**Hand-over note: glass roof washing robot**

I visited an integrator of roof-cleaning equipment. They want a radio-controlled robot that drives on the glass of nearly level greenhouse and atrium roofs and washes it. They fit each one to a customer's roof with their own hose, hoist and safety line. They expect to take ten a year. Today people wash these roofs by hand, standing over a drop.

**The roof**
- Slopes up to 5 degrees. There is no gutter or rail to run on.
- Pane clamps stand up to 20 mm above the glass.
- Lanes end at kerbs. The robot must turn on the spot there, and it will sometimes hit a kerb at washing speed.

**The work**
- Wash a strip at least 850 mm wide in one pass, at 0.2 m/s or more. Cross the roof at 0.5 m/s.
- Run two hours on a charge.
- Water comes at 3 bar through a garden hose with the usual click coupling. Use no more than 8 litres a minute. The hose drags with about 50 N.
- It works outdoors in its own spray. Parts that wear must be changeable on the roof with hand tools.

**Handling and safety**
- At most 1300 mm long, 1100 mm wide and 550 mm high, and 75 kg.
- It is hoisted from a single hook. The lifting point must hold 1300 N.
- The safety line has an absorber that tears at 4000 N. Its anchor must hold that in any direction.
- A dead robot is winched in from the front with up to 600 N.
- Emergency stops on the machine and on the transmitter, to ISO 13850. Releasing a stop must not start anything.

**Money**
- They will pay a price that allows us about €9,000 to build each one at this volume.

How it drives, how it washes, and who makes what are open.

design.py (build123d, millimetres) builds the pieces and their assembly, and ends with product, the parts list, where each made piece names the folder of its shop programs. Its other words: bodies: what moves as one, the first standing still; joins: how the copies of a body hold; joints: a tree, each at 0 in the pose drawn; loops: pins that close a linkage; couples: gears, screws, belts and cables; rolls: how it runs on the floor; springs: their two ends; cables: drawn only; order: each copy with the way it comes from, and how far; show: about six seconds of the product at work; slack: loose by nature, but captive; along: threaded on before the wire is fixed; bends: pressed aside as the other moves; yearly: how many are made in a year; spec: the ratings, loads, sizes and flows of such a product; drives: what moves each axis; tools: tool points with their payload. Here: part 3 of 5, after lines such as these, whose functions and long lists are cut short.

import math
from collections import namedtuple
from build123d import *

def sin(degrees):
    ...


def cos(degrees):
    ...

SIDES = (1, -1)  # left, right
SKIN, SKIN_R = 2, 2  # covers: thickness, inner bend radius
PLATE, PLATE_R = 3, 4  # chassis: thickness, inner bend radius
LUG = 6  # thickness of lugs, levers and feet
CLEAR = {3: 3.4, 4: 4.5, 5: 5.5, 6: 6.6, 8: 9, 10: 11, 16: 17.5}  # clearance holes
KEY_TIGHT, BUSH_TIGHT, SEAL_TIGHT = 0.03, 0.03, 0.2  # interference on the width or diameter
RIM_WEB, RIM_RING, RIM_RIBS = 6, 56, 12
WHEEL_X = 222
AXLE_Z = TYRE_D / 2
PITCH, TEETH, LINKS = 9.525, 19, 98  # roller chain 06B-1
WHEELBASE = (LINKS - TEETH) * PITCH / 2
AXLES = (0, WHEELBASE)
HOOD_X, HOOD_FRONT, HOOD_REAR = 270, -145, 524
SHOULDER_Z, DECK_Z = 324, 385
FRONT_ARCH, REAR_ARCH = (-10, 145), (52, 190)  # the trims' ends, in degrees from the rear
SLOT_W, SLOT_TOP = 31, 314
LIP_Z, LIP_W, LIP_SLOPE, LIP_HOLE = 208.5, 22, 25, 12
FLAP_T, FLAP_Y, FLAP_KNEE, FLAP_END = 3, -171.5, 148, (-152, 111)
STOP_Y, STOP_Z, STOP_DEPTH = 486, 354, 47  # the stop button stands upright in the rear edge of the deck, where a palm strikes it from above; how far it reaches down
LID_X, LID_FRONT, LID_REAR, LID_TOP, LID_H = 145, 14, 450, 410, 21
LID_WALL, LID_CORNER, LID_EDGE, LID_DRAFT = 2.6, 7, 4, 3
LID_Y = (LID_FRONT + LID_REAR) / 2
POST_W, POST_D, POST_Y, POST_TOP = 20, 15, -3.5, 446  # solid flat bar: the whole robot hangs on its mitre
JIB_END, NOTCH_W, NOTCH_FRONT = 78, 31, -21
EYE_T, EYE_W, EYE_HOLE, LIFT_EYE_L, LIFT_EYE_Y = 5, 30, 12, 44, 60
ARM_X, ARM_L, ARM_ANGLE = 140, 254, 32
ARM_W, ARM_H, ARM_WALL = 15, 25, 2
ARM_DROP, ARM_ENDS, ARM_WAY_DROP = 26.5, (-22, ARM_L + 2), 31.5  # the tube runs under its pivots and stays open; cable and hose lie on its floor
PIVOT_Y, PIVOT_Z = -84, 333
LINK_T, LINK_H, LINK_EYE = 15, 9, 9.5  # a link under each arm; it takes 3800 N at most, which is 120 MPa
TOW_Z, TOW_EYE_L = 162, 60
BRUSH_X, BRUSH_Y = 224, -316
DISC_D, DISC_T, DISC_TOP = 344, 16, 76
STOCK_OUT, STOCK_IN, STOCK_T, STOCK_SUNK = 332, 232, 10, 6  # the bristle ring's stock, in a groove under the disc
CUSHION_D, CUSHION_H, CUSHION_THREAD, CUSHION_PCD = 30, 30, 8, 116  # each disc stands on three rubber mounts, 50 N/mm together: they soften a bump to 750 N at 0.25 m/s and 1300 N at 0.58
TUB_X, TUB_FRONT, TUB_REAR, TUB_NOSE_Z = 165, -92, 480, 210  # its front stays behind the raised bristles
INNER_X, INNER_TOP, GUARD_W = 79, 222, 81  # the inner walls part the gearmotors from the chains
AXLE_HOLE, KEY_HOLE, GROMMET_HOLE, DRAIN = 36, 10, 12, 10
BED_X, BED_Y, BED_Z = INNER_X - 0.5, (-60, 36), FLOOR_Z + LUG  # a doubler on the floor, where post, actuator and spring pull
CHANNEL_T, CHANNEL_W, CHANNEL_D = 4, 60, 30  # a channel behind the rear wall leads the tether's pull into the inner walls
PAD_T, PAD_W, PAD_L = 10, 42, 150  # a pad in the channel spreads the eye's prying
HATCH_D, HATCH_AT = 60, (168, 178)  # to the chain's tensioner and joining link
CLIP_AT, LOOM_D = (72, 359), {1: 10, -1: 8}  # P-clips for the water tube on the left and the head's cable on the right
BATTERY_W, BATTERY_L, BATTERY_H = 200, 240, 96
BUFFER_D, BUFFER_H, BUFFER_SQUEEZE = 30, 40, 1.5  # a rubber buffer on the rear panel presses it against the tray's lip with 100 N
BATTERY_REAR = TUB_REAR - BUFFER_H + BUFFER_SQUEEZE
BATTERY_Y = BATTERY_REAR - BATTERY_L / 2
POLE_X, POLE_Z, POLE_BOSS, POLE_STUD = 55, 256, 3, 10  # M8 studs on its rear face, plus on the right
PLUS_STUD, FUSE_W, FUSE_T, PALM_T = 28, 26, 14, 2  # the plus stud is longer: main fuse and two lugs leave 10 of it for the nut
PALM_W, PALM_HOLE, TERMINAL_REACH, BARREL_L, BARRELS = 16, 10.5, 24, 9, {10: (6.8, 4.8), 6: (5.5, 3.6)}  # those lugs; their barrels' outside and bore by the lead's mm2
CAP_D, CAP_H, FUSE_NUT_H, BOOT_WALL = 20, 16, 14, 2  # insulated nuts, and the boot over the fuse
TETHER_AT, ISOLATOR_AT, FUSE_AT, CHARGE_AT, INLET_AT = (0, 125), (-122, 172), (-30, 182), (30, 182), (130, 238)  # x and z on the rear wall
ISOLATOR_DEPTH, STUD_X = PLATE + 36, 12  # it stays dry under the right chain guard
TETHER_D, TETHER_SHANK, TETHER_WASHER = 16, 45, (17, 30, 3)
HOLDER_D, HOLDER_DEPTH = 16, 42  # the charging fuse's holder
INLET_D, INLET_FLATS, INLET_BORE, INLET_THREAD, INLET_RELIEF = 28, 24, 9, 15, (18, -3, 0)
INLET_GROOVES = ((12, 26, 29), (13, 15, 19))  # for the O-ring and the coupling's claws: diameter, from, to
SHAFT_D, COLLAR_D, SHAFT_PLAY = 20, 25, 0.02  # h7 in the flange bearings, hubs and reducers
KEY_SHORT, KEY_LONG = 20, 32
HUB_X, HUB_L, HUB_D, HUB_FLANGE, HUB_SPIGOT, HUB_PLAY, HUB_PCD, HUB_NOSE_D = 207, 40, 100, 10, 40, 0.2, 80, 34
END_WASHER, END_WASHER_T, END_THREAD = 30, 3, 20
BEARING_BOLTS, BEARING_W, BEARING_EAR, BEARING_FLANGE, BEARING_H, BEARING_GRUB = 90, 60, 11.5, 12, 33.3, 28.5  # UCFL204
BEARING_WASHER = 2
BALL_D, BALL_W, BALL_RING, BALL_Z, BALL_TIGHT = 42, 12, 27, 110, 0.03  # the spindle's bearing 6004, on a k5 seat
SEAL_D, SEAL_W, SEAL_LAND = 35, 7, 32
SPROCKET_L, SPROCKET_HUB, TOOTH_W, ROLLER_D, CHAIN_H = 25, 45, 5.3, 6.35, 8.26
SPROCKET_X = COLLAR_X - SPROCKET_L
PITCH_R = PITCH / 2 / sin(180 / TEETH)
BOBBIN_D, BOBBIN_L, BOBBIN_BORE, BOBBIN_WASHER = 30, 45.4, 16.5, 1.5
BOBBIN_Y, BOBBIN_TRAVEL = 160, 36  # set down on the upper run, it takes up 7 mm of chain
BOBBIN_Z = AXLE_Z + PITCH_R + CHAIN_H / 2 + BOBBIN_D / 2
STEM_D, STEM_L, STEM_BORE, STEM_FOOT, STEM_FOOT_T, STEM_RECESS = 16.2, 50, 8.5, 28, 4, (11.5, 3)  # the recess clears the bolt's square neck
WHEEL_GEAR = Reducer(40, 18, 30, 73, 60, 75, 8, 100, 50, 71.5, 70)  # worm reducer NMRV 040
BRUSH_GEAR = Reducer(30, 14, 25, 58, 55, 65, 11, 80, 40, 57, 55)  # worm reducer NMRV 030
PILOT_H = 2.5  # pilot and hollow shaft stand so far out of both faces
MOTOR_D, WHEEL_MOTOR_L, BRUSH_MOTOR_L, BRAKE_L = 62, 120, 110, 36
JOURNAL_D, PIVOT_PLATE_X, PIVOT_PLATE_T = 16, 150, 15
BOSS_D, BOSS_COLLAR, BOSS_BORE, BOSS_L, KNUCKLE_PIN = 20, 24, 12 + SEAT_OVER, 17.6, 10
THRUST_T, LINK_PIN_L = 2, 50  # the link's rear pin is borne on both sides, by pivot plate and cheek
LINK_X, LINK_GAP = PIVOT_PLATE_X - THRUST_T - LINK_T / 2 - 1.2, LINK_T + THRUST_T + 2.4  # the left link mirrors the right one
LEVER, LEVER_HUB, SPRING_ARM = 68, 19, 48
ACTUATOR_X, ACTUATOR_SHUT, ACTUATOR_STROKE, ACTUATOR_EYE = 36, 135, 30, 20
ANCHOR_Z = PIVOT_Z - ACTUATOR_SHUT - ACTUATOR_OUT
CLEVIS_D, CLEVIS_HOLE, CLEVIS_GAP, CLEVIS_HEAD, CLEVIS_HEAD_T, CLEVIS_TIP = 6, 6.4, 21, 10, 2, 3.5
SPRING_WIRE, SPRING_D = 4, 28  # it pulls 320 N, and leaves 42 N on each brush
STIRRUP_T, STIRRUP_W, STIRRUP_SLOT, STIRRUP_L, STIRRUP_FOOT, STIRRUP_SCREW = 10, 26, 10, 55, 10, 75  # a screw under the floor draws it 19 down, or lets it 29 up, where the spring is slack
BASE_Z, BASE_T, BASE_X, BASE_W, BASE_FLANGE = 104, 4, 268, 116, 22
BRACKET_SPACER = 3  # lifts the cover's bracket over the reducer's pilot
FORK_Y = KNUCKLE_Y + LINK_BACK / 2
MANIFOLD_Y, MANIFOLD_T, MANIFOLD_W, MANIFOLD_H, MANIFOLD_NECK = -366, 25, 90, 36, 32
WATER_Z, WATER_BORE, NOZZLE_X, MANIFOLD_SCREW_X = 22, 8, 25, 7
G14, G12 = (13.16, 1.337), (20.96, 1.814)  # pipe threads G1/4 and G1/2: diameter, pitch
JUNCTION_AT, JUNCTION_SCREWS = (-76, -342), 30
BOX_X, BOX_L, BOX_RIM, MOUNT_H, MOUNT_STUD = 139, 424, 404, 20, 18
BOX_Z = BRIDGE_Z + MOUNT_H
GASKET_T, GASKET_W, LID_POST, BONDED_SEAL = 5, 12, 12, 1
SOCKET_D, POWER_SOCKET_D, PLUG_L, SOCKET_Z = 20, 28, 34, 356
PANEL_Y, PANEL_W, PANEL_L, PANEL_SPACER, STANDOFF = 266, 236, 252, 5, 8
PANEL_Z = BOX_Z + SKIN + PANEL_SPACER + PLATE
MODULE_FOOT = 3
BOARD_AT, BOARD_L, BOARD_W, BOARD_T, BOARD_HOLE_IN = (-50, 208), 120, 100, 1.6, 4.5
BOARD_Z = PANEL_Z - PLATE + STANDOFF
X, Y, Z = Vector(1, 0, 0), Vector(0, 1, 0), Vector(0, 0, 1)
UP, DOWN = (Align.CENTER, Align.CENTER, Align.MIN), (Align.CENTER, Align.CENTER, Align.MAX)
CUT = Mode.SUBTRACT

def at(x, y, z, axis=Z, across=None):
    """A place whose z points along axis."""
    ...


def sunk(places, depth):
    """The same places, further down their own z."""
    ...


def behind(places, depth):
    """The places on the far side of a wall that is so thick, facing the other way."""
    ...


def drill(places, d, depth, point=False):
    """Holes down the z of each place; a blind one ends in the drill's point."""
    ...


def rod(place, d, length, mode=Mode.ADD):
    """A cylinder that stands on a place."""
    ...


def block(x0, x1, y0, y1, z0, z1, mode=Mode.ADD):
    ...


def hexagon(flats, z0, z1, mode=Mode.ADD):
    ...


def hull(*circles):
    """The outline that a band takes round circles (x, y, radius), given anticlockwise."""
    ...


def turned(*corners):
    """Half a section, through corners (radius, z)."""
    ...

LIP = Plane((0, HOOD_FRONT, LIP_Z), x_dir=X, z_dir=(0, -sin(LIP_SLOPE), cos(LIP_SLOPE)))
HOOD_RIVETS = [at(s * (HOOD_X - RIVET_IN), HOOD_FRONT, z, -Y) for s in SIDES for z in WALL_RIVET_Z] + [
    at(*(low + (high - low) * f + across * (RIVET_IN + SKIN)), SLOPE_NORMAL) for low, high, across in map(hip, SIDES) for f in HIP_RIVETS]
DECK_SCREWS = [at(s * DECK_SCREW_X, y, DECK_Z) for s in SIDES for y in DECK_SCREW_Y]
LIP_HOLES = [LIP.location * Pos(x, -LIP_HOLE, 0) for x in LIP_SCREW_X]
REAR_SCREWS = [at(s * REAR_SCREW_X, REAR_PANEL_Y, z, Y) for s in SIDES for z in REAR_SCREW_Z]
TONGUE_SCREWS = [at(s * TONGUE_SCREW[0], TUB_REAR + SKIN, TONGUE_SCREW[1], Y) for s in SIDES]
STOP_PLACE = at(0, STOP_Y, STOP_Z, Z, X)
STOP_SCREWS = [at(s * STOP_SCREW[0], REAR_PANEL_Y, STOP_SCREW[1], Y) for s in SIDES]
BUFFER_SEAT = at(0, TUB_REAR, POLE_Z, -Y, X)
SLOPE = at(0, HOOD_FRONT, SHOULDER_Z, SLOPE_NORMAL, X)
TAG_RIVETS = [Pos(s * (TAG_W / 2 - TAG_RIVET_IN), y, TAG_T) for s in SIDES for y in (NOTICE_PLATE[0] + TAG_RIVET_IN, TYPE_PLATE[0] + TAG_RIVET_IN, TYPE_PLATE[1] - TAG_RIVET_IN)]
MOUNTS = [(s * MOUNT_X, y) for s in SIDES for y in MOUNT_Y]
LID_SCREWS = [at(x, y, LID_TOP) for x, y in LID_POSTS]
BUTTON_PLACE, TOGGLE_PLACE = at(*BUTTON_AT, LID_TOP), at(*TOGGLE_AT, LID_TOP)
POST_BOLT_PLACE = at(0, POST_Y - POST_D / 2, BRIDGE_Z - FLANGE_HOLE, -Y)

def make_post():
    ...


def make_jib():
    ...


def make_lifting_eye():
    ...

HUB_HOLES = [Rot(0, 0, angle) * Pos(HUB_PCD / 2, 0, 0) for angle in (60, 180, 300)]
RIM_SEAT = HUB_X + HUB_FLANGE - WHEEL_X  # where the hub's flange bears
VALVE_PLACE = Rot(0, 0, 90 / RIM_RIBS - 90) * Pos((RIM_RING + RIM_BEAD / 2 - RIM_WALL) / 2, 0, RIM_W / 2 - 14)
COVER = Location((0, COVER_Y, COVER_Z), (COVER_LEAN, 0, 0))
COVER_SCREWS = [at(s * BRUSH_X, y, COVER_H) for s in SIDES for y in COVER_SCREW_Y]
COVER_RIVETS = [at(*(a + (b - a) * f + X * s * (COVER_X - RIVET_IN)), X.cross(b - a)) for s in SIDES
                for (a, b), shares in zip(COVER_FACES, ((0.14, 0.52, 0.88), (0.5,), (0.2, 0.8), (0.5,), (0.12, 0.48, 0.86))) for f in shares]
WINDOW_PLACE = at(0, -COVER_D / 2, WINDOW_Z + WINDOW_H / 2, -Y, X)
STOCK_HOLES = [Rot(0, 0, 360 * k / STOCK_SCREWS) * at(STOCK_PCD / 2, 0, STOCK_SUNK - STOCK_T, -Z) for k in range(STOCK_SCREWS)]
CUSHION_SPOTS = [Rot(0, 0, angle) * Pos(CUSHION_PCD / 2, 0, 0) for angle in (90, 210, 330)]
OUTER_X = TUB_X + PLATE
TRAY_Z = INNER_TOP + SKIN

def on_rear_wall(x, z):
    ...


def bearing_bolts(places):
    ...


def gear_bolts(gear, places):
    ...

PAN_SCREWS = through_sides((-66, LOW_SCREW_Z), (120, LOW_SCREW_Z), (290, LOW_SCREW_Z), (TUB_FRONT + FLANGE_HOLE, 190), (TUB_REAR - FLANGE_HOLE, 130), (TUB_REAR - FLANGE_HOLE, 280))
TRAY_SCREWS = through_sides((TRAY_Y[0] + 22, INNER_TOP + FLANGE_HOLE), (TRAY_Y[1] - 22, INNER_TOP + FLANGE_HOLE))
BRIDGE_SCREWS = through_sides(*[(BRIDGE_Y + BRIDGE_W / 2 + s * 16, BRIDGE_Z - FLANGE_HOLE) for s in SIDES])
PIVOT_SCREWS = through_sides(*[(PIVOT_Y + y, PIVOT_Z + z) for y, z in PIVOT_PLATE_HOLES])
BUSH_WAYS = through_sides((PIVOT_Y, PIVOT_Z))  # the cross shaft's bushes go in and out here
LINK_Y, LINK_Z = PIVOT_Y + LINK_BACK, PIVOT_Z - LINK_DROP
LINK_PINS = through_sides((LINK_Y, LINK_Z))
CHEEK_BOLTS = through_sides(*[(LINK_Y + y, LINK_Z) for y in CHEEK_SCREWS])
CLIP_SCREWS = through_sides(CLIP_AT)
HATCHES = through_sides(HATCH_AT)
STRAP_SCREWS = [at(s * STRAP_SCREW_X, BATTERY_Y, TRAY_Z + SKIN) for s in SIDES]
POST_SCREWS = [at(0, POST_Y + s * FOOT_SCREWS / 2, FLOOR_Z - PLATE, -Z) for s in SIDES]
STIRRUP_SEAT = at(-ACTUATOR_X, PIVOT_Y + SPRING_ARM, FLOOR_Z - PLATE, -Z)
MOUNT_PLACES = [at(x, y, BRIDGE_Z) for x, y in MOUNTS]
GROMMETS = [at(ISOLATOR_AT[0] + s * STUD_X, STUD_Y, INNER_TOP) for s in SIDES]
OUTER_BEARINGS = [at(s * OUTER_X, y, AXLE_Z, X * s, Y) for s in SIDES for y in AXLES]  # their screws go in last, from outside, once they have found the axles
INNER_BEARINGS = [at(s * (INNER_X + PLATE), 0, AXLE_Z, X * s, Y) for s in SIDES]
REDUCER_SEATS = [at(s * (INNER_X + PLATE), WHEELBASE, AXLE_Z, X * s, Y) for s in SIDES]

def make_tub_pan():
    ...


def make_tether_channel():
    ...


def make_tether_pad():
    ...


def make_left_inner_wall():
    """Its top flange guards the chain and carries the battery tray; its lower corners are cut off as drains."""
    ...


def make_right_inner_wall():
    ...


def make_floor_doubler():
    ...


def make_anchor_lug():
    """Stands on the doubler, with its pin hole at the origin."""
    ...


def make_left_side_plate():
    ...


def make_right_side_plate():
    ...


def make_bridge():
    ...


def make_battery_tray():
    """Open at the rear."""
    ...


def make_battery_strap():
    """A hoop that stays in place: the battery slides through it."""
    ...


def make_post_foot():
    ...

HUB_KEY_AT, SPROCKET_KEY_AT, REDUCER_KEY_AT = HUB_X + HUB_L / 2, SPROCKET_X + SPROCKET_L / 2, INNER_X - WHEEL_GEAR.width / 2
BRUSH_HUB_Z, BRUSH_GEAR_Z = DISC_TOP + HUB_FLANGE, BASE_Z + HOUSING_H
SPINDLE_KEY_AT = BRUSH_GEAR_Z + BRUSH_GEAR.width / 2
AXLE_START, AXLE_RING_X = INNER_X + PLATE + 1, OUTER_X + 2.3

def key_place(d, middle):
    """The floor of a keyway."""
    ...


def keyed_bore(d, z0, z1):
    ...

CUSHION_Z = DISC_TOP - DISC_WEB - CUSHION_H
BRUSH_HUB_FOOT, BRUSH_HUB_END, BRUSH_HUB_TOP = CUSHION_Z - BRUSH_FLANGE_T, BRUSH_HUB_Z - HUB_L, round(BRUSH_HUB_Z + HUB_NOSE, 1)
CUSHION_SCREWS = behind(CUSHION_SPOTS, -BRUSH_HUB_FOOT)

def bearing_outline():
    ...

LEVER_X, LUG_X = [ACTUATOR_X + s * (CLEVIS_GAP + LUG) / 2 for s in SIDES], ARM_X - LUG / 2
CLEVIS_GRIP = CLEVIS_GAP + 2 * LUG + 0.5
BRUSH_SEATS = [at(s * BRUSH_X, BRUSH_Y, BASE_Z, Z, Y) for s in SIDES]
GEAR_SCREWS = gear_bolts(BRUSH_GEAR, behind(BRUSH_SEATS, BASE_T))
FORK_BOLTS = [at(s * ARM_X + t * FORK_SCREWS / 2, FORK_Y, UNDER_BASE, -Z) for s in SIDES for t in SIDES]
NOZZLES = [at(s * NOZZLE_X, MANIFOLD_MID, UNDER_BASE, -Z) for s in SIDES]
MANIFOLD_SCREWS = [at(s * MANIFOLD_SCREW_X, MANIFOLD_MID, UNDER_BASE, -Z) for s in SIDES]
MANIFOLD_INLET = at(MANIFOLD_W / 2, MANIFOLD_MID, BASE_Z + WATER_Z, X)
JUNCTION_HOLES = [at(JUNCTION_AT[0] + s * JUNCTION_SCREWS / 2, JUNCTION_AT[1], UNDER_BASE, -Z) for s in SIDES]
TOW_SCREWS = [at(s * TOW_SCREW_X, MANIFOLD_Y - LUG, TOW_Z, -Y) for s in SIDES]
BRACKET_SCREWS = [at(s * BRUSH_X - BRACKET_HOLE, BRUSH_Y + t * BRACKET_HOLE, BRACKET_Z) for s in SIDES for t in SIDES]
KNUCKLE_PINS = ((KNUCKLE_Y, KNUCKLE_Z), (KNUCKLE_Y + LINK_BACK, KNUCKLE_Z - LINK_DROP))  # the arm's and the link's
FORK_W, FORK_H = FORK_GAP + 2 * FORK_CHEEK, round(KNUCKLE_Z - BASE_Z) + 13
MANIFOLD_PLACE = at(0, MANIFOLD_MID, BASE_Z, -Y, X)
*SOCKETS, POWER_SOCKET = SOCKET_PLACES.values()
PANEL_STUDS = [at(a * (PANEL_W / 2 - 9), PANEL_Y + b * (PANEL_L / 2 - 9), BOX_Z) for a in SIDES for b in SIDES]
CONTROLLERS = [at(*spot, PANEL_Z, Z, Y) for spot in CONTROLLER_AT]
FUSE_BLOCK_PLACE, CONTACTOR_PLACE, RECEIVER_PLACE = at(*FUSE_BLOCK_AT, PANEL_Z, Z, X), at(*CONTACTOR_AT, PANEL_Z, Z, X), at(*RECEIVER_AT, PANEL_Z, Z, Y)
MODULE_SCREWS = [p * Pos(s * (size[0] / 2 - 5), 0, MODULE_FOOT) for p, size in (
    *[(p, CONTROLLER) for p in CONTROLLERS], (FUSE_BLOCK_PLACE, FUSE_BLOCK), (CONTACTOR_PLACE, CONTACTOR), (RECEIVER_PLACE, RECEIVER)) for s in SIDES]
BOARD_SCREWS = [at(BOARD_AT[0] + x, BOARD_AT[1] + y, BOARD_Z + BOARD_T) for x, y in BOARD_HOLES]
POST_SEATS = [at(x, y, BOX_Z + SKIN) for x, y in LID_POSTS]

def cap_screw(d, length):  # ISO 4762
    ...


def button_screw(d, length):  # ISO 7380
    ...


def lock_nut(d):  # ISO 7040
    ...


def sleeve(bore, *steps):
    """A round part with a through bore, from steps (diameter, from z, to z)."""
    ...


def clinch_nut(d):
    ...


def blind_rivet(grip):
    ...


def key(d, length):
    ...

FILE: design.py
def make_tube_grommet():
    """Plugs an arm's end, whose face is z = 0; x points up. Its hole is punched on fitting."""
    with BuildPart() as grommet:
        with BuildSketch():
            RectangleRounded(ARM_H, ARM_W, 2)
        extrude(amount=2)
        Box(ARM_H - 2 * ARM_WALL + 0.08, ARM_W - 2 * ARM_WALL + 0.08, 8, align=DOWN)
        with Locations((ARM_DROP - ARM_WAY_DROP, 0)):
            Cylinder(5.1, 20, mode=CUT)
    return grommet.part


def make_lead_grommet():
    """The sheet's top is z = 0."""
    with BuildPart() as grommet:
        r = GROMMET_HOLE / 2
        revolve(turned((3.5, 2), (r + 1.5, 2), (r + 2.5, 0), (r, 0), (r, -PLATE), (r + 0.8, -PLATE), (r - 1, -PLATE - 3), (3.5, -PLATE - 3)), Axis.Z)
    return grommet.part


def make_carriage_bolt():  # DIN 603 M8 x 65
    with BuildPart() as bolt:
        revolve(turned((0, -65), (3.4, -65), (4, -64.4), (4, 0), (10, 0), (10, 0.8), (7.5, 2.6), (4, 4), (0, 4.5)), Axis.Z)
        block(-4, 4, -4, 4, -5, 0)
    return bolt.part


def make_hatch_plug():
    """The plate's outer face is z = 0."""
    with BuildPart() as cap:
        r = HATCH_D / 2
        revolve(turned((0, 2.5), (r + 3, 2.5), (r + 4, 0), (r, 0), (r, -PLATE), (r + 0.8, -PLATE), (r - 0.5, -PLATE - 2.5), (r - 3, -PLATE - 2.5), (r - 3, 0.5), (0, 0.5)), Axis.Z)
    return cap.part


def clip_axis(d):
    """Where a P-clip holds its bundle: how far from its screw, and from its seat."""
    return 10.5 + d / 4, d / 2 + 2.3


def p_clip(d):
    """Its screw is z; band and rubber lining are drawn as one."""
    reach, r = clip_axis(d)
    with BuildPart() as clip:
        block(-reach, 6, -6, 6, 0, 1.8)
        with Locations(at(-reach, 0, r, Y)):
            Cylinder(r - 0.02, 14.4)
            Cylinder(d / 2, 14.4, mode=CUT)
        drill([Pos(0, 0, 1.8)], 5.3, 1.8)
    return clip.part


def make_o_ring():
    with BuildPart() as ring:
        Torus(7.25, 1.25)
    return ring.part


def make_rubber_mount():
    return sleeve(0, (6, -MOUNT_STUD, MOUNT_H + MOUNT_STUD), (20, 0, MOUNT_H))


def make_brush_cushion():
    """The steel plates at its ends are drawn as one with the rubber."""
    with BuildPart() as mount:
        Cylinder(CUSHION_D / 2, CUSHION_H, align=UP)
        drill([at(0, 0, 0, -Z), at(0, 0, CUSHION_H)], 8, CUSHION_THREAD)
    return mount.part


def make_battery_buffer():
    """Its stud points to -z; the steel plate under the rubber is drawn as one with it."""
    return sleeve(0, (8, -20, 0), (BUFFER_D, 0, BUFFER_H))


def make_tether_eye():
    """The ring of a swivel eye bolt, 35 inside and 65 outside. It turns on its bolt to face the line."""
    with BuildPart() as ring:
        with Locations((0, 0, 34)):
            Torus(25, 7.5, rotation=(0, 90, 0))
        split(bisect_by=Plane.XY.offset(3.1))
        revolve(turned((0, 3.1), (21, 3.1), (21, 9), (19, 14), (0, 14)), Axis.Z)
        rod(Pos(), 24.1, 11, CUT)
        rod(Pos(0, 0, 10.9), 30.6, 12, CUT)
    return ring.part


def make_tether_bolt():
    """Its flange bears on the wall, and its head keeps the ring captive."""
    with BuildPart() as bolt:
        r = TETHER_D / 2
        revolve(turned((0, -TETHER_SHANK), (r - 1, -TETHER_SHANK), (r, 1 - TETHER_SHANK), (r, 0), (18, 0), (18, 3), (12, 3), (12, 11), (15, 11), (15, 15), (14, 16), (0, 16)), Axis.Z)
        hexagon(10, 8, 16, CUT)
    return bolt.part


def make_bearing_housing():
    """UCFL204 with its outer ring; the bolts lie on x."""
    with BuildPart() as housing:
        extrude(bearing_outline(), BEARING_FLANGE, Z)
        with Locations((0, 0, BEARING_FLANGE)):
            Cone(BEARING_W / 2 - 2, BEARING_W / 2 - 3, 13, align=UP)
        revolve(turned((0, 0), (24, 0), (24, 6.5), (14.15, 6.5), (14.15, 23), (23.5, 23), (23.5, 25), (0, 25)), Axis.Z, mode=CUT)
        drill(bearing_bolts([Pos(0, 0, BEARING_FLANGE)]), 12, BEARING_FLANGE)
        rod(at(0, 26, 19, Y), 6, 8)  # grease nipple
    return housing.part


def make_bearing_inner_ring():
    """It is sold with two grub screws, 120 degrees apart; one is drawn."""
    with BuildPart() as ring:
        rod(Pos(0, 0, AXLE_RING_X - OUTER_X), 28.2, OUTER_X + BEARING_H - AXLE_RING_X)
        Cylinder(SHAFT_D / 2, BEARING_H, align=UP, mode=CUT)
        rod(at(0, 0, BEARING_GRUB, X), 6, 15, CUT)
    return ring.part


def make_lip_seal():
    with BuildPart() as seal:
        lip, r = (COLLAR_D - SHAFT_PLAY) / 2, (SEAL_D + SEAL_TIGHT) / 2
        revolve(turned((r, 0), (r, -SEAL_W), (r - 2, -SEAL_W), (r - 2, -2), (lip + 2.2, -2), (lip + 2.2, -6), (lip + 0.8, -6), (lip, -4.8), (lip, -4), (lip + 1, -1.5), (lip, -0.6), (lip, 0)), Axis.Z)
    return seal.part


def make_sprocket():
    with BuildPart() as sprocket:
        with BuildSketch():
            Circle(PITCH_R + 2)
            with PolarLocations(PITCH_R, TEETH):
                add(hull((0, 0, ROLLER_D / 2 + 0.05), (4, 0, ROLLER_D / 2 + 1.6)), mode=CUT)
        extrude(amount=TOOTH_W)
        Cylinder(SPROCKET_HUB / 2, SPROCKET_L, align=UP)
        keyed_bore(SHAFT_D, 0, SPROCKET_L)
        rod(at(0, 0, SPROCKET_L / 2, X), 6, SPROCKET_HUB, CUT)
    return sprocket.part


def make_chain():
    """Round sprockets at the origin and on +x; the straight side plates are drawn as two bands."""
    run, pins = WHEELBASE / PITCH, []
    for k in range(LINKS // 2):
        spot = Vector(k * PITCH, PITCH_R) if k < run else Vector(WHEELBASE, 0) + Vector(0, PITCH_R).rotate(Axis.Z, (run - k) * 360 / TEETH)
        pins += [spot, Vector(WHEELBASE, 0) - spot]
    with BuildPart() as chain:
        with BuildSketch(Plane.XY.offset(2.86), Plane.XY.offset(-5.4)):
            with Locations((WHEELBASE / 2, 0)):
                SlotCenterToCenter(WHEELBASE, 2 * PITCH_R + CHAIN_H)
                SlotCenterToCenter(WHEELBASE, 2 * PITCH_R - CHAIN_H, mode=CUT)
        extrude(amount=2.54)
        with Locations(*pins):
            Cylinder(ROLLER_D / 2, 5.72)
    return chain.part


def reducer_case(gear):
    """The output turns about z, the motor lies toward +x; both faces have a pilot and four M6 holes."""
    with BuildPart() as case:
        with BuildSketch():
            with Locations((0, (gear.top - gear.foot) / 2)):
                RectangleRounded(gear.length, gear.top + gear.foot, 8)
        extrude(amount=gear.width)
        rod(Pos(0, 0, -PILOT_H), gear.pilot, gear.width + 2 * PILOT_H)
        with Locations(*[(0, gear.top - 8, z) for z in (0, gear.width)]):
            with GridLocations(14, 0, 5, 1):
                Box(9, 16, 16, mode=CUT)  # between the cooling ribs
        rod(at(gear.length / 2 - 8, gear.centres, gear.width / 2, X), MOTOR_D - 10, gear.flange - gear.length / 2 + 8)
        rod(motor_seat(gear) * Pos(0, 0, -6), MOTOR_D, 6)
        rod(Pos(0, 0, -PILOT_H), gear.sleeve + 0.1, gear.width + 2 * PILOT_H, CUT)
        rod(Pos(0, 0, gear.width / 2 - 8.05), 1.6 * gear.centres + 2, 16.1, CUT)
        drill(gear_bolts(gear, [at(0, 0, gear.width), at(0, 0, 0, -Z)]), 6, gear.thread)
    return case.part


def reducer_output(gear):
    with BuildPart() as output:
        rod(Pos(0, 0, -PILOT_H), gear.sleeve, gear.width + 2 * PILOT_H)
        rod(Pos(0, 0, gear.width / 2 - 8), 1.6 * gear.centres, 16)  # worm wheel
        keyed_bore(gear.bore, -PILOT_H, gear.width + PILOT_H)
    return output.part


def motor_seat(gear):
    return at(gear.flange, gear.centres, gear.width / 2, X)


def motor(gear, length, side_lead):
    with BuildPart() as can:
        start = motor_seat(gear)
        revolve(start * turned((0, 0), (MOTOR_D / 2, 0), (MOTOR_D / 2, length - 22), (MOTOR_D / 2 - 1, length - 21), (MOTOR_D / 2, length - 20), (MOTOR_D / 2, length - 2), (MOTOR_D / 2 - 2, length), (0, length)),
                Axis(start.position, X))
        if side_lead:
            rod(at(gear.flange + length - 11, gear.centres, gear.width / 2, -Y), 12, MOTOR_D / 2 + 10)
    return can.part


def make_wheel_motor():
    return motor(WHEEL_GEAR, WHEEL_MOTOR_L, False)


def make_brush_motor():
    return motor(BRUSH_GEAR, BRUSH_MOTOR_L, True)


def make_wheel_brake():
    """Spring-applied brake, Hall encoder cap and cable gland, on the motor's tail."""
    return sleeve(0, (56, 0, BRAKE_L - 10), (44, BRAKE_L - 10, BRAKE_L), (17, BRAKE_L, BRAKE_L + 8))


def make_actuator_housing():
    """The rear pin lies along y at the origin, the rod points to +z, the motor lies at -x."""
    top = ACTUATOR_SHUT - 17
    with BuildPart() as housing:
        with BuildSketch(Plane.XY.offset(14)):
            with Locations((-19, 0)):
                SlotCenterToCenter(38, 44)
        extrude(amount=30)
        block(-10, 10, -ACTUATOR_EYE / 2, ACTUATOR_EYE / 2, 0, 14)
        Cylinder(10, ACTUATOR_EYE, rotation=(90, 0, 0))
        Cylinder(CLEVIS_HOLE / 2, ACTUATOR_EYE, rotation=(90, 0, 0), mode=CUT)
        rod(Pos(0, 0, 44), 33, top - 44)
        rod(Pos(0, 0, top - 14), 36, 14)
        rod(Pos(-38, 0, 44), 38, 58)  # motor
        rod(Pos(-38, 0, 3), 10, 11)  # cable gland
        rod(Pos(0, 0, 42), ACTUATOR_EYE + 0.2, top, CUT)
    return housing.part


def make_actuator_rod():
    """Its pin lies at the origin."""
    with BuildPart() as part:
        rod(Pos(0, 0, 44 - ACTUATOR_SHUT), ACTUATOR_EYE, ACTUATOR_SHUT - 34)
        chamfer(part.edges().group_by(Axis.Z)[-1], 2)
        Cylinder(CLEVIS_HOLE / 2, ACTUATOR_EYE, rotation=(90, 0, 0), mode=CUT)
    return part.part


def make_balance_spring():
    """As it hangs between stirrup and lever, with the stirrup's origin as its own; the coils are drawn as a tube and the open hooks as rings."""
    r, eye_r = (SPRING_D - SPRING_WIRE) / 2, SPRING_D / 2 - SPRING_WIRE
    low, high = ((hole - SPRING_WIRE) / 2 - eye_r + math.sqrt(eye_r ** 2 - (t / 2) ** 2) + 0.04 for hole, t in ((STIRRUP_SLOT, STIRRUP_T), (CLEVIS_HOLE, LUG)))  # each hook bears on its hole's two edges
    length = PIVOT_Z - ANCHOR_Z - low - high
    with BuildPart() as spring:
        rod(Pos(0, 0, low + 2 * r), SPRING_D, length - 4 * r)
        rod(Pos(0, 0, low + 2 * r + SPRING_WIRE), SPRING_D - 2 * SPRING_WIRE, length - 4 * r - 2 * SPRING_WIRE, CUT)
        with Locations((0, 0, low + r), (0, 0, low + length - r)):
            Torus(r, SPRING_WIRE / 2, rotation=(90, 0, 0))
    return spring.part


PLUS_POLE, MINUS_POLE = (at(x, BATTERY_REAR + POLE_BOSS, POLE_Z, Y, X) for x in (-POLE_X, POLE_X))
POLES = ((PLUS_POLE, PLUS_STUD), (MINUS_POLE, POLE_STUD))
POWER_LUG, CHARGING_LUG, FUSE_NUT = (PLUS_POLE * Pos(0, 0, FUSE_T + k * PALM_T) * Rot(0, 0, turn) for k, turn in enumerate((180, 90, 0)))  # the leads leave to the right and downward
FUSE_NUT_COLLAR = 2 * PALM_T - 0.5
ISOLATOR_STUDS = [at(side * STUD_X, 0, -ISOLATOR_DEPTH, -Z) for side in SIDES]


def make_battery():
    with BuildPart() as pack:
        with BuildSketch(Plane.XY.offset(TRAY_Z)):
            with Locations((0, BATTERY_Y)):
                RectangleRounded(BATTERY_W, BATTERY_L, 8)
        extrude(amount=BATTERY_H)
        chamfer(pack.edges().filter_by(Plane.XY), 3)
        for pole, stud in POLES:
            rod(pole * Pos(0, 0, -POLE_BOSS), CAP_D, POLE_BOSS)
            rod(pole, 8, stud)
    return pack.part


def make_terminal_nut():
    """Its skirt covers the stud and the cable's lug."""
    with BuildPart() as cap:
        rod(Pos(), CAP_D, CAP_H - 8)
        hexagon(14, CAP_H - 8, CAP_H)
        drill([at(0, 0, 0, -Z)], 8, POLE_STUD + 2)
    return cap.part


def make_isolator():
    """The panel's outer face is z = 0."""
    with BuildPart() as switch:
        rod(Pos(0, 0, -ISOLATOR_DEPTH), 50, ISOLATOR_DEPTH - PLATE)
        rod(Pos(0, 0, -PLATE), 22, PLATE + 14)
        hexagon(8, 14, 21)  # spindle
        drill([Pos(0, 0, 21)], 4, 9)
        for stud in ISOLATOR_STUDS:
            rod(stud, 8, POLE_STUD)
    return switch.part


def make_isolator_knob():
    with BuildPart() as handle:
        rod(Pos(0, 0, 14.5), 18, 7.5)
        with BuildSketch(Plane.XY.offset(22)):
            SlotOverall(44, 12)
        extrude(amount=14)
        hexagon(8.1, 14, 21, CUT)
        drill([Pos(0, 0, 36)], 8.5, 11)
        drill([Pos(0, 0, 36)], CLEAR[4], 15)
    return handle.part


def make_main_fuse():
    """A square block with a contact on each face, and a plain, insulated hole."""
    with BuildPart() as fuse:
        with BuildSketch():
            RectangleRounded(FUSE_W, FUSE_W, 4)
            Circle(4.2, mode=CUT)
        extrude(amount=FUSE_T)
    return fuse.part


def cable_lug(mm2):
    """Its palm lies on z = 0, and its lead leaves along +x."""
    (outside, bore), neck = BARRELS[mm2], TERMINAL_REACH - BARREL_L
    with BuildPart() as lug:
        Cylinder(PALM_W / 2, PALM_T, align=UP)
        block(0, neck + 1, -outside / 2, outside / 2, 0, PALM_T)
        rod(at(neck, 0, outside / 2 + 0.1, X), outside, BARREL_L)
        drill([at(TERMINAL_REACH, 0, outside / 2 + 0.1, X)], bore, BARREL_L - 2)
        drill([Pos(0, 0, PALM_T)], PALM_HOLE, PALM_T)
    return lug.part


def make_fuse_nut():
    """Its insulating face and collar keep the lugs off the stud, so that all current passes the fuse."""
    with BuildPart() as cap:
        rod(Pos(0, 0, -FUSE_NUT_COLLAR), PALM_HOLE - 0.3, FUSE_NUT_COLLAR)
        rod(Pos(), PALM_W + 2, FUSE_NUT_H - 8)
        hexagon(14, FUSE_NUT_H - 8, FUSE_NUT_H)
        drill([at(0, 0, -FUSE_NUT_COLLAR, -Z)], 8, FUSE_NUT_COLLAR + FUSE_NUT_H - 2)
    return cap.part


def make_fuse_boot():
    """Grips the fuse, and covers it with lugs and nut."""
    top = FUSE_T + 2 * PALM_T + FUSE_NUT_H
    with BuildPart() as boot:
        with BuildSketch(Plane.XY.offset(2)):
            RectangleRounded(FUSE_W + 2 * BOOT_WALL, FUSE_W + 2 * BOOT_WALL, 4 + BOOT_WALL)
        extrude(amount=top + BOOT_WALL - 2)
        with BuildSketch():
            RectangleRounded(FUSE_W - 0.08, FUSE_W - 0.08, 4)
        extrude(amount=top, mode=CUT)
        with Locations(Rot(0, 0, 180), Rot(0, 0, 90)), Locations((FUSE_W / 2, 0, 0)):  # for the leads
            Box(4 * BOOT_WALL, 8, FUSE_T + 4 * PALM_T + 1, align=UP, mode=CUT)
    return boot.part


def make_charging_fuse():
    """The panel's outer face is z = 0; the fuse comes out with the cap."""
    return sleeve(0, (HOLDER_D - 2, -HOLDER_DEPTH, -12), (HOLDER_D, -12, 0), (HOLDER_D + 5, 0, 3), (HOLDER_D + 2, 3, 15))


def make_water_valve():
    """Inlet G1/2 at z = 0, outlet G1/4 at z = 52, the coil toward +y."""
    with BuildPart() as valve:
        block(-15, 15, -15, 15, 0, 52)
        rod(at(0, 15, 28, Y), 28, 32)
        drill([at(0, 0, 0, -Z)], G12[0], 14)
        drill([at(0, 0, 52)], G14[0], 9)
        Cylinder(WATER_BORE / 2, 52, align=UP, mode=CUT)
    return valve.part


def make_tube_fitting():
    with BuildPart() as fitting:
        rod(Pos(0, 0, -7), G14[0], 7)
        hexagon(17, 0, 5.5)
        rod(Pos(0, 0, 5.5), 16.8, 18.5)
        drill([Pos(0, 0, 24)], 10, 21)
        drill([Pos(0, 0, 24)], 7.5, 31)
    return fitting.part


def make_nozzle():
    with BuildPart() as nozzle:
        rod(Pos(0, 0, -10), G14[0], 10)
        hexagon(16, 0, 6)
        rod(Pos(0, 0, 6), 11, 6)
        drill([at(0, 0, -10, -Z)], 7, 17)
        drill([Pos(0, 0, 12)], 2, 6)
        block(-6, 6, -0.8, 0.8, 10, 12, CUT)
    return nozzle.part


def make_junction_box():
    with BuildPart() as box:
        with BuildSketch():
            RectangleRounded(48, 40, 4)
        extrude(amount=28)
        rod(at(-24, 0, 15, -X), 15, 10)
        for side in SIDES:
            rod(at(side * 12, 20, 15, Y), 12, 10)
        drill([at(s * JUNCTION_SCREWS / 2, 0, 0, -Z) for s in SIDES], 4, 11)
    return box.part


def socket(d):
    """The panel's outer face is z = 0; a slot in the nose codes the plug."""
    with BuildPart() as part:
        rod(Pos(0, 0, -12), d, 25)
        rod(Pos(), d + 7, 3)
        drill([Pos(0, 0, 13)], d - 6, 8)
        block(0, d / 2 - 1.5, -1, 1, 5, 13, CUT)
    return part.part


def plug(d):
    with BuildPart() as part:
        revolve(turned((d / 2, 3), (d / 2 + 3.5, 3), (d / 2 + 3.5, 17), (d / 2, 20), (d / 2, 26), (d / 2 - 2, 27), (d / 2 - 2, PLUG_L - 2), (d / 2 - 4, PLUG_L), (0, PLUG_L), (0, 6), (d / 2 - 3.2, 6), (d / 2 - 3.2, 13.2), (d / 2, 13.2)), Axis.Z)
    return part.part


def make_socket_cap():
    with BuildPart() as cap:
        r = SOCKET_D / 2
        revolve(turned((r, 3), (r + 3, 3), (r + 3, 15), (r + 2, 16), (0, 16), (0, 13.2), (r, 13.2)), Axis.Z)
    return cap.part

def module(length, width, height, terminals):
    """A cased unit on a foot with two screw holes, and two rows of terminals on top."""
    with BuildPart() as unit:
        with BuildSketch():
            RectangleRounded(length, width, 3)
            with GridLocations(length - 10, 0, 2, 1):
                Circle(CLEAR[4] / 2, mode=CUT)
        extrude(amount=MODULE_FOOT)
        with BuildSketch():
            RectangleRounded(length - 22, width - 4, 2)
        extrude(amount=height - 5)
        with Locations((0, 0, height - 5)), GridLocations((length - 22) / terminals, width - 16, terminals, 2):
            Box((length - 22) / terminals - 3, 8, 5, align=UP)
    return unit.part


def make_stop_button():
    with BuildPart() as body:
        rod(Pos(), 29.5, 11)
        rod(Pos(0, 0, -13), 22, 13)
        rod(Pos(0, 0, -STOP_DEPTH), 20, STOP_DEPTH - 13)  # contacts
    return body.part


def make_stop_head():
    with BuildPart() as head:
        revolve(turned((0, 11), (10, 11), (10, 20), (20, 22), (20, 33), (17, 37), (9, 39), (0, 39)), Axis.Z)
    return head.part


def make_start_button():
    with BuildPart() as button:
        revolve(turned((0, -30), (9, -30), (9, -16), (9.5, -16), (9.5, 0), (11, 0), (11, 4), (9.5, 7), (0, 7.5)), Axis.Z)
    return button.part


def make_toggle_switch():
    """The lid's top is z = 0."""
    with BuildPart() as switch:
        block(-6.6, 6.6, -4, 4, -LID_WALL - 14, -LID_WALL)
        rod(Pos(0, 0, -LID_WALL), 6, 8)
        with Locations(at(0, 0, 4, (-sin(8), 0, cos(8)))):
            Cone(1.1, 1.5, 10, align=UP)
    return switch.part


# ================================================================ Where each copy stands, and on which body
WHEELS = {f"{side} {end} wheel": at(0, y, AXLE_Z, X * s, Z) * Rot(0, 0, -s * turn)  # the rear sprockets stand half a tooth on
          for side, s in zip(("left", "right"), SIDES) for end, y, turn in zip(("front", "rear"), AXLES, (0, 180 / TEETH))}
FRONT, REAR = list(WHEELS)[::2], list(WHEELS)[1::2]
BRUSHES = {f"{side} brush": at(s * BRUSH_X, BRUSH_Y, 0, Z, X) for side, s in zip(("left", "right"), SIDES)}
SPINNING = WHEELS | BRUSHES
ARM_WAY = Vector(0, -cos(ARM_ANGLE), -sin(ARM_ANGLE))
ARMS = [at(s * ARM_X, PIVOT_Y, PIVOT_Z, -X, ARM_WAY) for s in SIDES]
LINKS_AT = {f"{side} link": at(s * LINK_X, LINK_Y, LINK_Z, -X, ARM_WAY) for side, s in zip(("left", "right"), SIDES)}
KNUCKLE = Pos(ARM_L, 0, 0)
ACTUATOR_Y, SPRING_Y = PIVOT_Y + LEVER, PIVOT_Y + SPRING_ARM
CLEVIS_PINS = [at(ACTUATOR_X + s * (CLEVIS_GAP / 2 + LUG), ACTUATOR_Y, z, X * s, -Z) for s, z in ((-1, ANCHOR_Z), (1, PIVOT_Z))]
WHEEL_GEARS = [at(x, WHEELBASE, AXLE_Z, -X, -Y) for x in (INNER_X, WHEEL_GEAR.width - INNER_X)]
BRUSH_GEARS = [at(BRUSH_X, BRUSH_Y, BRUSH_GEAR_Z, Z, -X), at(-BRUSH_X, BRUSH_Y, BRUSH_GEAR_Z + BRUSH_GEAR.width, -Z, X)]
BOBBINS = [at(s * (INNER_X + PLATE), BOBBIN_Y, BOBBIN_Z, X * s, Z) for s in SIDES]
CLIPS = [at(s * TUB_X, *CLIP_AT, X * -s, Z) for s in SIDES]
ISOLATOR, CHARGE, CHARGE_FUSE, INLET, TETHER = (on_rear_wall(*spot) for spot in (ISOLATOR_AT, CHARGE_AT, FUSE_AT, INLET_AT, TETHER_AT))
VALVE, = behind([INLET], PLATE)
VALVE_OUTLET = VALVE * Pos(0, 0, 52)
HERE = [Pos()]


def along(z, facing=1):
    """A place on a shaft."""
    return at(0, 0, z, Z * facing, X)


def on(body, places):
    return [(body, p) for p in places]


def fixed(places):
    return on("chassis", places)


def turning(bodies, *places):
    return [(body, SPINNING[body] * p) for body in bodies for p in places]


def bushed(bosses, length):
    return [boss * along(s * length / 2, s) for boss in bosses for s in SIDES]


def arch_trims(y, span):
    """The right trim is the left one turned round."""
    return [at(HOOD_X, y, AXLE_Z, X, Y), at(-HOOD_X, y, AXLE_Z, -X, Y.rotate(Axis.X, sum(span)))]


BEARING_SEATS, BOLT_SEATS = (bearing_bolts(sunk(places, -BEARING_FLANGE)) for places in (OUTER_BEARINGS, INNER_BEARINGS))
INNER_RINGS = turning(WHEELS, along(OUTER_X)) + turning(FRONT, along(INNER_X + PLATE))
HOUSINGS = [Pos(s * BRUSH_X, BRUSH_Y, 0) for s in SIDES]
DISC = along(DISC_TOP - DISC_T)
SHAFT_ENDS = turning(WHEELS, along(HUB_X + HUB_L)) + turning(BRUSHES, along(BRUSH_HUB_END, -1))
PLACES = {
    # chassis
    **{name: fixed(HERE) for name in ("Tub pan", "Left inner wall", "Right inner wall", "Floor doubler", "Tether channel", "Left side plate", "Right side plate", "Bridge", "Battery tray", "Battery strap", "Battery", "Post", "Jib")},
    "Anchor lug": fixed([at(x, ACTUATOR_Y, ANCHOR_Z, X, Y) for x in LEVER_X]),
    "Pan nut": fixed(behind(PAN_SCREWS, 2 * PLATE)),
    "Tray nut": fixed(behind(TRAY_SCREWS, PLATE + SKIN) + behind(STRAP_SCREWS, 2 * SKIN)),
    "Bridge nut": fixed(behind(BRIDGE_SCREWS, 2 * PLATE) + behind([POST_BOLT_PLACE], POST_D + PLATE)),
    "Deck nut": fixed(behind(DECK_SCREWS, SKIN + PLATE)),
    "Rear nut": fixed(behind(REAR_SCREWS, SKIN + PLATE)), "Door nut": fixed(behind(TONGUE_SCREWS, SKIN + PLATE)),
    "Side plate nut": fixed(bearing_bolts(behind(OUTER_BEARINGS, PLATE))),
    "Side screw": fixed(PAN_SCREWS + TRAY_SCREWS + BRIDGE_SCREWS),
    "Strap screw": fixed(STRAP_SCREWS),
    "Battery buffer": fixed([BUFFER_SEAT]), "Buffer nut": fixed(behind([BUFFER_SEAT], SKIN)),
    "Hatch plug": fixed(HATCHES), "Lead grommet": fixed(GROMMETS),
    "Tube clip": fixed(CLIPS[:1]), "Cable clip": fixed(CLIPS[1:]), "Clip screw": fixed(CLIP_SCREWS), "Clip nut": fixed(sunk(CLIPS, -1.8)),
    "Post foot": fixed([Pos(0, POST_Y, BED_Z)]),
    "Lifting eye": fixed([at(0, LIFT_EYE_Y, POST_TOP, X, Y)]),
    "Foot screw": fixed(POST_SCREWS),
    "Post bolt": fixed([POST_BOLT_PLACE]),
    "Tether eye": on("tether ring", [TETHER]), "Tether bolt": fixed([TETHER]), "Tether pad": fixed(behind([TETHER], PLATE + CHANNEL_T)),
    "Tether washer": fixed(behind([TETHER], PLATE + CHANNEL_T + PAD_T)), "Tether nut": fixed(behind([TETHER], PLATE + CHANNEL_T + PAD_T + TETHER_WASHER[2])),
    # wheel and brush drives
    "Wheel reducer": fixed(WHEEL_GEARS), "Wheel motor": fixed(WHEEL_GEARS),
    "Wheel brake": fixed([p * motor_seat(WHEEL_GEAR) * along(WHEEL_MOTOR_L) for p in WHEEL_GEARS]),
    "Wheel reducer output": turning(REAR, along(INNER_X - WHEEL_GEAR.width)),
    "Reducer screw": fixed(gear_bolts(WHEEL_GEAR, REDUCER_SEATS)),
    "Brush reducer": on("head", BRUSH_GEARS), "Brush motor": on("head", BRUSH_GEARS),
    "Brush reducer output": turning(BRUSHES, along(BRUSH_GEAR_Z)),
    "Spindle housing": on("head", HOUSINGS), "Housing screw": on("head", GEAR_SCREWS),
    "Spindle bearing": on("head", sunk(HOUSINGS, -BALL_Z)), "Spindle bearing ring": turning(BRUSHES, along(BALL_Z)),
    "Bore circlip": on("head", sunk(HOUSINGS, -BALL_Z - BALL_W)), "Shaft circlip": turning(BRUSHES, along(BALL_Z + BALL_W)),
    "Lip seal": on("head", behind(BRUSH_SEATS, BASE_T)),
    "Front axle": turning(FRONT, Pos()), "Rear axle": turning(REAR, Pos()), "Spindle": turning(BRUSHES, Pos()),
    "Bearing housing": fixed(OUTER_BEARINGS + INNER_BEARINGS),
    "Bearing inner ring": INNER_RINGS,
    "Bearing grub screw": [(body, p * at((SHAFT_D - SHAFT_PLAY) / 2 + 5, 0, BEARING_GRUB, X)) for body, p in INNER_RINGS],
    "Bearing washer": fixed(BEARING_SEATS + BOLT_SEATS),
    "Bearing screw": fixed(sunk(BEARING_SEATS, -BEARING_WASHER)),
    "Bearing bolt": fixed(sunk(BOLT_SEATS, -BEARING_WASHER)),
    "Bearing nut": fixed(bearing_bolts(behind(INNER_BEARINGS, PLATE))),
    "Reducer key": turning(REAR, key_place(WHEEL_GEAR.bore, REDUCER_KEY_AT)),
    "Spindle key": turning(BRUSHES, key_place(BRUSH_GEAR.bore, SPINDLE_KEY_AT)),
    "Sprocket key": turning(WHEELS, key_place(SHAFT_D, SPROCKET_KEY_AT)),
    "Hub key": turning(WHEELS, key_place(SHAFT_D, HUB_KEY_AT)) + turning(BRUSHES, key_place(SHAFT_D, BRUSH_HUB_Z - HUB_L / 2)),
    "Sprocket": turning(WHEELS, along(SPROCKET_X)),
    "Sprocket set screw": turning(WHEELS, at(SPROCKET_HUB / 2, 0, SPROCKET_KEY_AT, X)),
    "Chain": fixed([at(s * (SPROCKET_X + TOOTH_W / 2), 0, AXLE_Z, X, Y) for s in SIDES]),
    "Bobbin stem": fixed(BOBBINS), "Chain bobbin": fixed(sunk(BOBBINS, -(STEM_FOOT_T + STEM_L - BOBBIN_L) / 2)), "Bobbin bolt": fixed(behind(BOBBINS, PLATE)),
    "Bobbin washer": fixed(sunk(BOBBINS, -STEM_L)), "Bobbin nut": fixed(sunk(BOBBINS, -STEM_L - BOBBIN_WASHER)),
    "Hub": turning(WHEELS, along(HUB_X)), "Brush hub": turning(BRUSHES, Pos()),
    "End washer": SHAFT_ENDS,
    "End screw": [(body, p * along(END_WASHER_T)) for body, p in SHAFT_ENDS],
    "Rim": turning(WHEELS, along(WHEEL_X)), "Tyre": turning(WHEELS, along(WHEEL_X)), "Tyre valve": turning(WHEELS, along(WHEEL_X) * VALVE_PLACE),
    "Rim sleeve": turning(WHEELS, *sunk(HUB_HOLES, -WHEEL_X - RIM_SEAT)),
    "Rim screw": turning(WHEELS, *sunk(HUB_HOLES, -WHEEL_X - RIM_SEAT - RIM_WEB)),
    "Brush disc": turning(BRUSHES, DISC), "Bristle ring": turning(BRUSHES, DISC),
    "Brush cushion": turning(BRUSHES, *sunk(CUSHION_SPOTS, -CUSHION_Z)), "Cushion screw": turning(BRUSHES, *CUSHION_SCREWS),
    "Disc screw": turning(BRUSHES, *sunk(CUSHION_SPOTS, -DISC_TOP)), "Disc sleeve": turning(BRUSHES, *sunk(CUSHION_SPOTS, -DISC_TOP)),
    "Disc insert": turning(BRUSHES, *[DISC * p for p in sunk(STOCK_HOLES, STOCK_T)]),
    "Ring screw": turning(BRUSHES, *[DISC * p for p in STOCK_HOLES]),
    # lift
    "Pivot plate": fixed([at(x, PIVOT_Y, PIVOT_Z, X, Y) for x in (PIVOT_PLATE_X, -TUB_X)]),
    "Pivot plate screw": fixed(sunk(PIVOT_SCREWS, -PLATE)),
    "Shaft bush": fixed(BUSH_WAYS), "Bush keeper": fixed([at(x, PIVOT_Y, PIVOT_Z, X, Y) for x in (OUTER_X, -OUTER_X - PLATE)]),
    "Cross shaft": on("arms", [at(0, PIVOT_Y, PIVOT_Z, X, Y)]),
    "Lever": on("arms", [at(x, PIVOT_Y, PIVOT_Z, X, Y) for x in LEVER_X]), "Spring lever": on("arms", [at(-ACTUATOR_X, PIVOT_Y, PIVOT_Z, X, Y)]),
    "Arm": on("arms", ARMS),
    "Arm lug": on("arms", ARMS), "Knuckle lug": on("arms", [p * KNUCKLE for p in ARMS]),
    "Tube grommet": on("arms", [p * at(x, -ARM_DROP, 0, X * s, Y) for p in ARMS for x, s in zip(ARM_ENDS, (-1, 1))]),
    "Level link": list(LINKS_AT.items()),
    "Pivot boss": on("arms", [p * KNUCKLE for p in ARMS]),
    "Pivot bush": on("arms", bushed([p * KNUCKLE for p in ARMS], BOSS_L)) + [copy for body, p in LINKS_AT.items() for copy in on(body, bushed([p, p * KNUCKLE], LINK_T))],
    "Thrust washer": [(body, p * end * along(-s * (LINK_T / 2 + 1), -s)) for (body, p), s in zip(LINKS_AT.items(), SIDES) for end in (Pos(), KNUCKLE)],
    "Link cheek": fixed([at(s * PIVOT_PLATE_X, LINK_Y, LINK_Z, Z * s, Y) for s in SIDES]), "Cheek screw": fixed(CHEEK_BOLTS),
    "Link screw": fixed(LINK_PINS), "Link washer": fixed(behind(LINK_PINS, LINK_PIN_L)), "Link nut": fixed(behind(LINK_PINS, LINK_PIN_L + 1.6)),
    "Knuckle screw": on("head", [at(s * (ARM_X - FORK_W / 2), y, z, X * -s) for s in SIDES for y, z in KNUCKLE_PINS]),
    "Lift actuator": on("actuator", [at(ACTUATOR_X, ACTUATOR_Y, ANCHOR_Z, Z, Y)]),
    "Lift actuator rod": on("actuator rod", [at(ACTUATOR_X, ACTUATOR_Y, PIVOT_Z, Z, Y)]),
    "Clevis pin": list(zip(("chassis", "arms"), CLEVIS_PINS)),
    "Pin clip": list(zip(("chassis", "arms"), sunk(CLEVIS_PINS, CLEVIS_GRIP + 0.72))),
    "Balance spring": fixed([at(-ACTUATOR_X, SPRING_Y, ANCHOR_Z, Z, X)]),
    "Spring stirrup": fixed([at(-ACTUATOR_X, SPRING_Y, ANCHOR_Z, X, Y)]), "Stirrup screw": fixed([STIRRUP_SEAT]),
    "Stirrup nut": fixed(behind([STIRRUP_SEAT], PLATE + LUG)),  # just snug: it keeps the screw captive, and turns with it
    "Stirrup lock nut": fixed([at(-ACTUATOR_X, SPRING_Y, ANCHOR_Z - STIRRUP_L, -Z)]),
    # head
    "Head base": on("head", HERE),
    "Fork": on("head", [at(s * ARM_X, FORK_Y, BASE_Z, Y * -s, X * s) for s in SIDES]),
    "Manifold": on("head", [MANIFOLD_PLACE]),
    "Base screw": on("head", FORK_BOLTS + MANIFOLD_SCREWS),
    "Nozzle": on("head", NOZZLES),
    "Tube fitting": fixed([VALVE_OUTLET]) + on("head", [MANIFOLD_INLET]),
    "Junction box": on("head", [Pos(*JUNCTION_AT, BASE_Z)]), "Junction screw": on("head", JUNCTION_HOLES),
    "Cover bracket": on("head", [Pos(s * BRUSH_X, 0, 0) for s in SIDES]),
    "Bracket nut": on("head", [COVER * p for p in behind(COVER_SCREWS, 2 * SKIN)]),
    "Bracket spacer": on("head", sunk(BRACKET_SCREWS, SKIN + BRACKET_SPACER)), "Bracket screw": on("head", BRACKET_SCREWS),
    "Head cover": on("head", [COVER]), "Cover trim": on("head", [COVER]), "Window trim": on("head", [COVER * WINDOW_PLACE]),
    "Cover end": on("head", [COVER, COVER * Rot(0, 0, 180)]), "Cover end trim": on("head", [COVER, COVER * Rot(0, 0, 180)]),
    "Cover rivet": on("head", [COVER * p for p in COVER_RIVETS]),
    "Cover screw": on("head", [COVER * p for p in COVER_SCREWS]),
    "Tow foot": on("head", [at(0, MANIFOLD_Y, TOW_Z, -Y, X)]), "Tow eye": on("head", [at(0, MANIFOLD_Y - LUG, TOW_Z, X, Z)]), "Tow screw": on("head", TOW_SCREWS),
    # hood
    **{name: fixed(HERE) for name in ("Left side panel", "Right side panel", "Front panel", "Rear panel", "Flap", "Left tail trim", "Right tail trim", "Left corner trim", "Right corner trim", "Lid")},
    "Hood rivet": fixed(HOOD_RIVETS), "Deck screw": fixed(DECK_SCREWS), "Rear screw": fixed(REAR_SCREWS + TONGUE_SCREWS + STOP_SCREWS),
    "Type plate": fixed([SLOPE]), "Notice plate": fixed([SLOPE]), "Plate rivet": fixed([SLOPE * p for p in TAG_RIVETS]),
    "Front arch trim": fixed(arch_trims(0, FRONT_ARCH)), "Rear arch trim": fixed(arch_trims(WHEELBASE, REAR_ARCH)),
    "Slot trim": fixed([at(s * ARM_X, HOOD_FRONT, SLOT_TOP, -Y, X) for s in SIDES]),
    "Notch trim": fixed([at(0, NOTCH_FRONT, DECK_Z, Z, -X)]),
    "Flap strip": fixed([LIP.location * Pos(0, -LIP_HOLE, FLAP_T)]),
    "Flap screw": fixed(sunk(LIP_HOLES, -FLAP_T - SKIN)), "Flap nut": fixed(behind(LIP_HOLES, SKIN)),
    # water and electrics
    "Water inlet": fixed([INLET]), "Inlet O-ring": fixed([INLET * along(sum(INLET_GROOVES[0][1:]) / 2)]), "Water valve": fixed([VALVE]),
    "Inlet washer": fixed([INLET * along(-INLET_THREAD - 2)]),
    "Isolator": fixed([ISOLATOR]), "Isolator nut": fixed([ISOLATOR]), "Isolator knob": fixed([ISOLATOR]), "Knob screw": fixed([ISOLATOR * along(25)]),
    "Main fuse": fixed([PLUS_POLE]), "Power lug": fixed([POWER_LUG]), "Charging lug": fixed([CHARGING_LUG]), "Fuse nut": fixed([FUSE_NUT]), "Fuse boot": fixed([PLUS_POLE]),
    "Terminal nut": fixed([ISOLATOR * p for p in ISOLATOR_STUDS] + [MINUS_POLE]),
    "Charging fuse": fixed([CHARGE_FUSE]), "Charging fuse nut": fixed(behind([CHARGE_FUSE], PLATE)),
    "Charging socket": fixed([CHARGE]), "Charging socket nut": fixed(behind([CHARGE], PLATE)), "Socket cap": fixed([CHARGE]),
    "Stop bracket": fixed(HERE), "Stop bracket nut": fixed(behind(STOP_SCREWS, SKIN + PLATE)),
    "Stop button": fixed([STOP_PLACE]), "Stop button head": fixed([STOP_PLACE]), "Stop button nut": fixed(behind([STOP_PLACE], PLATE)),
    "Rubber mount": fixed(MOUNT_PLACES), "Mount nut": fixed(behind(MOUNT_PLACES, PLATE)),
    "Control box": fixed(HERE), "Mounting plate": fixed(HERE),
    "Plate stud": fixed(PANEL_STUDS), "Plate spacer": fixed(sunk(PANEL_STUDS, -SKIN)), "Plate nut": fixed(sunk(PANEL_STUDS, BOX_Z - PANEL_Z)),
    "Board standoff": fixed(sunk(BOARD_SCREWS, BOARD_T + STANDOFF)), "Board screw": fixed(BOARD_SCREWS),
    "Control board": fixed([Pos(*BOARD_AT, BOARD_Z)]),
    "Motor controller": fixed(CONTROLLERS), "Fuse block": fixed([FUSE_BLOCK_PLACE]), "Contactor": fixed([CONTACTOR_PLACE]), "Radio receiver": fixed([RECEIVER_PLACE]),
    "Module screw": fixed(MODULE_SCREWS), "Module nut": fixed(behind(MODULE_SCREWS, MODULE_FOOT + PLATE)),
    "Socket": fixed(SOCKETS), "Socket nut": fixed(behind(SOCKETS, SKIN)), "Plug": fixed(SOCKETS),
    "Power socket": fixed([POWER_SOCKET]), "Power socket nut": fixed(behind([POWER_SOCKET], SKIN)), "Power plug": fixed([POWER_SOCKET]),
    "Post seal": fixed(POST_SEATS), "Lid post": fixed(sunk(POST_SEATS, -BONDED_SEAL)), "Lid post screw": fixed(behind(POST_SEATS[len(MOUNTS):], SKIN)),
    "Lid screw seal": fixed(LID_SCREWS), "Lid screw": fixed(sunk(LID_SCREWS, -BONDED_SEAL)),
    "Lid gasket": fixed([Pos(0, LID_Y, LID_TOP - LID_WALL - GASKET_T)]),
    "Start button": fixed([BUTTON_PLACE]), "Start button nut": fixed(behind([BUTTON_PLACE], LID_WALL)),
    "Lift switch": fixed([TOGGLE_PLACE]), "Lift switch nut": fixed([TOGGLE_PLACE]),
}


def placed(name, piece):
    return [place * piece for _, place in PLACES[name]]


if __name__ == "__main__":
    clinch_m5, clinch_m6, button_m6, short_m6, button_m5, button_m4 = clinch_nut(5), clinch_nut(6), button_screw(6, 12), button_screw(6, 10), button_screw(5, 10), button_screw(4, 10)
    rivet, long_key = blind_rivet(2 * SKIN), key(SHAFT_D, KEY_LONG)
    assembly = Compound(children=[
        *placed("Tub pan", make_tub_pan()),  # Tub pan
        *placed("Left inner wall", make_left_inner_wall()),  # Left inner wall
        *placed("Right inner wall", make_right_inner_wall()),  # Right inner wall
        *placed("Floor doubler", make_floor_doubler()),  # Floor doubler
        *placed("Tether channel", make_tether_channel()),  # Tether channel
        *placed("Anchor lug", make_anchor_lug()),  # Anchor lug
        *placed("Left side plate", make_left_side_plate()),  # Left side plate
        *placed("Right side plate", make_right_side_plate()),  # Right side plate
        *placed("Bridge", make_bridge()),  # Bridge
        *placed("Battery tray", make_battery_tray()),  # Battery tray
        *placed("Battery strap", make_battery_strap()),  # Battery strap
        *placed("Battery buffer", make_battery_buffer()),  # Battery buffer
        *placed("Buffer nut", lock_nut(8)),  # Buffer nut
        *placed("Battery", make_battery()),  # Battery
        *placed("Hatch plug", make_hatch_plug()),  # Hatch plug
        *placed("Lead grommet", make_lead_grommet()),  # Lead grommet
        *placed("Post", make_post()),  # Post
        *placed("Jib", make_jib()),  # Jib
        *placed("Post foot", make_post_foot()),  # Post foot
        *placed("Lifting eye", make_lifting_eye()),  # Lifting eye
        *placed("Tether eye", make_tether_eye()),  # Tether eye
        *placed("Tether bolt", make_tether_bolt()),  # Tether bolt
        *placed("Tether pad", make_tether_pad()),  # Tether pad
        *placed("Pan nut", clinch_m6),  # Pan nut
        *placed("Tray nut", clinch_m6),  # Tray nut
        *placed("Bridge nut", clinch_m6),  # Bridge nut
        *placed("Deck nut", clinch_m6),  # Deck nut
        *placed("Rear nut", clinch_m5),  # Rear nut
        *placed("Door nut", clinch_m5),  # Door nut
        *placed("Side plate nut", clinch_nut(10)),  # Side plate nut
        *placed("Side screw", button_m6),  # Side screw
        *placed("Strap screw", short_m6),  # Strap screw
        *placed("Tube clip", p_clip(LOOM_D[1])),  # Tube clip
        *placed("Cable clip", p_clip(LOOM_D[-1])),  # Cable clip
        *placed("Clip screw", button_screw(5, 12)),  # Clip screw
        *placed("Clip nut", lock_nut(5)),  # Clip nut
        *placed("Foot screw", button_screw(6, 16)),  # Foot screw
        *placed("Post bolt", cap_screw(6, 25)),  # Post bolt
        *placed("Tether washer", sleeve(TETHER_WASHER[0], (TETHER_WASHER[1], 0, TETHER_WASHER[2]))),  # Tether washer
        *placed("Tether nut", lock_nut(TETHER_D)),  # Tether nut
        *placed("Wheel reducer", reducer_case(WHEEL_GEAR)),  # Wheel reducer
        *placed("Wheel reducer output", reducer_output(WHEEL_GEAR)),  # Wheel reducer output
        *placed("Wheel motor", make_wheel_motor()),  # Wheel motor
        *placed("Wheel brake", make_wheel_brake()),  # Wheel brake
        *placed("Reducer screw", cap_screw(6, 10)),  # Reducer screw
        *placed("Brush reducer", reducer_case(BRUSH_GEAR)),  # Brush reducer
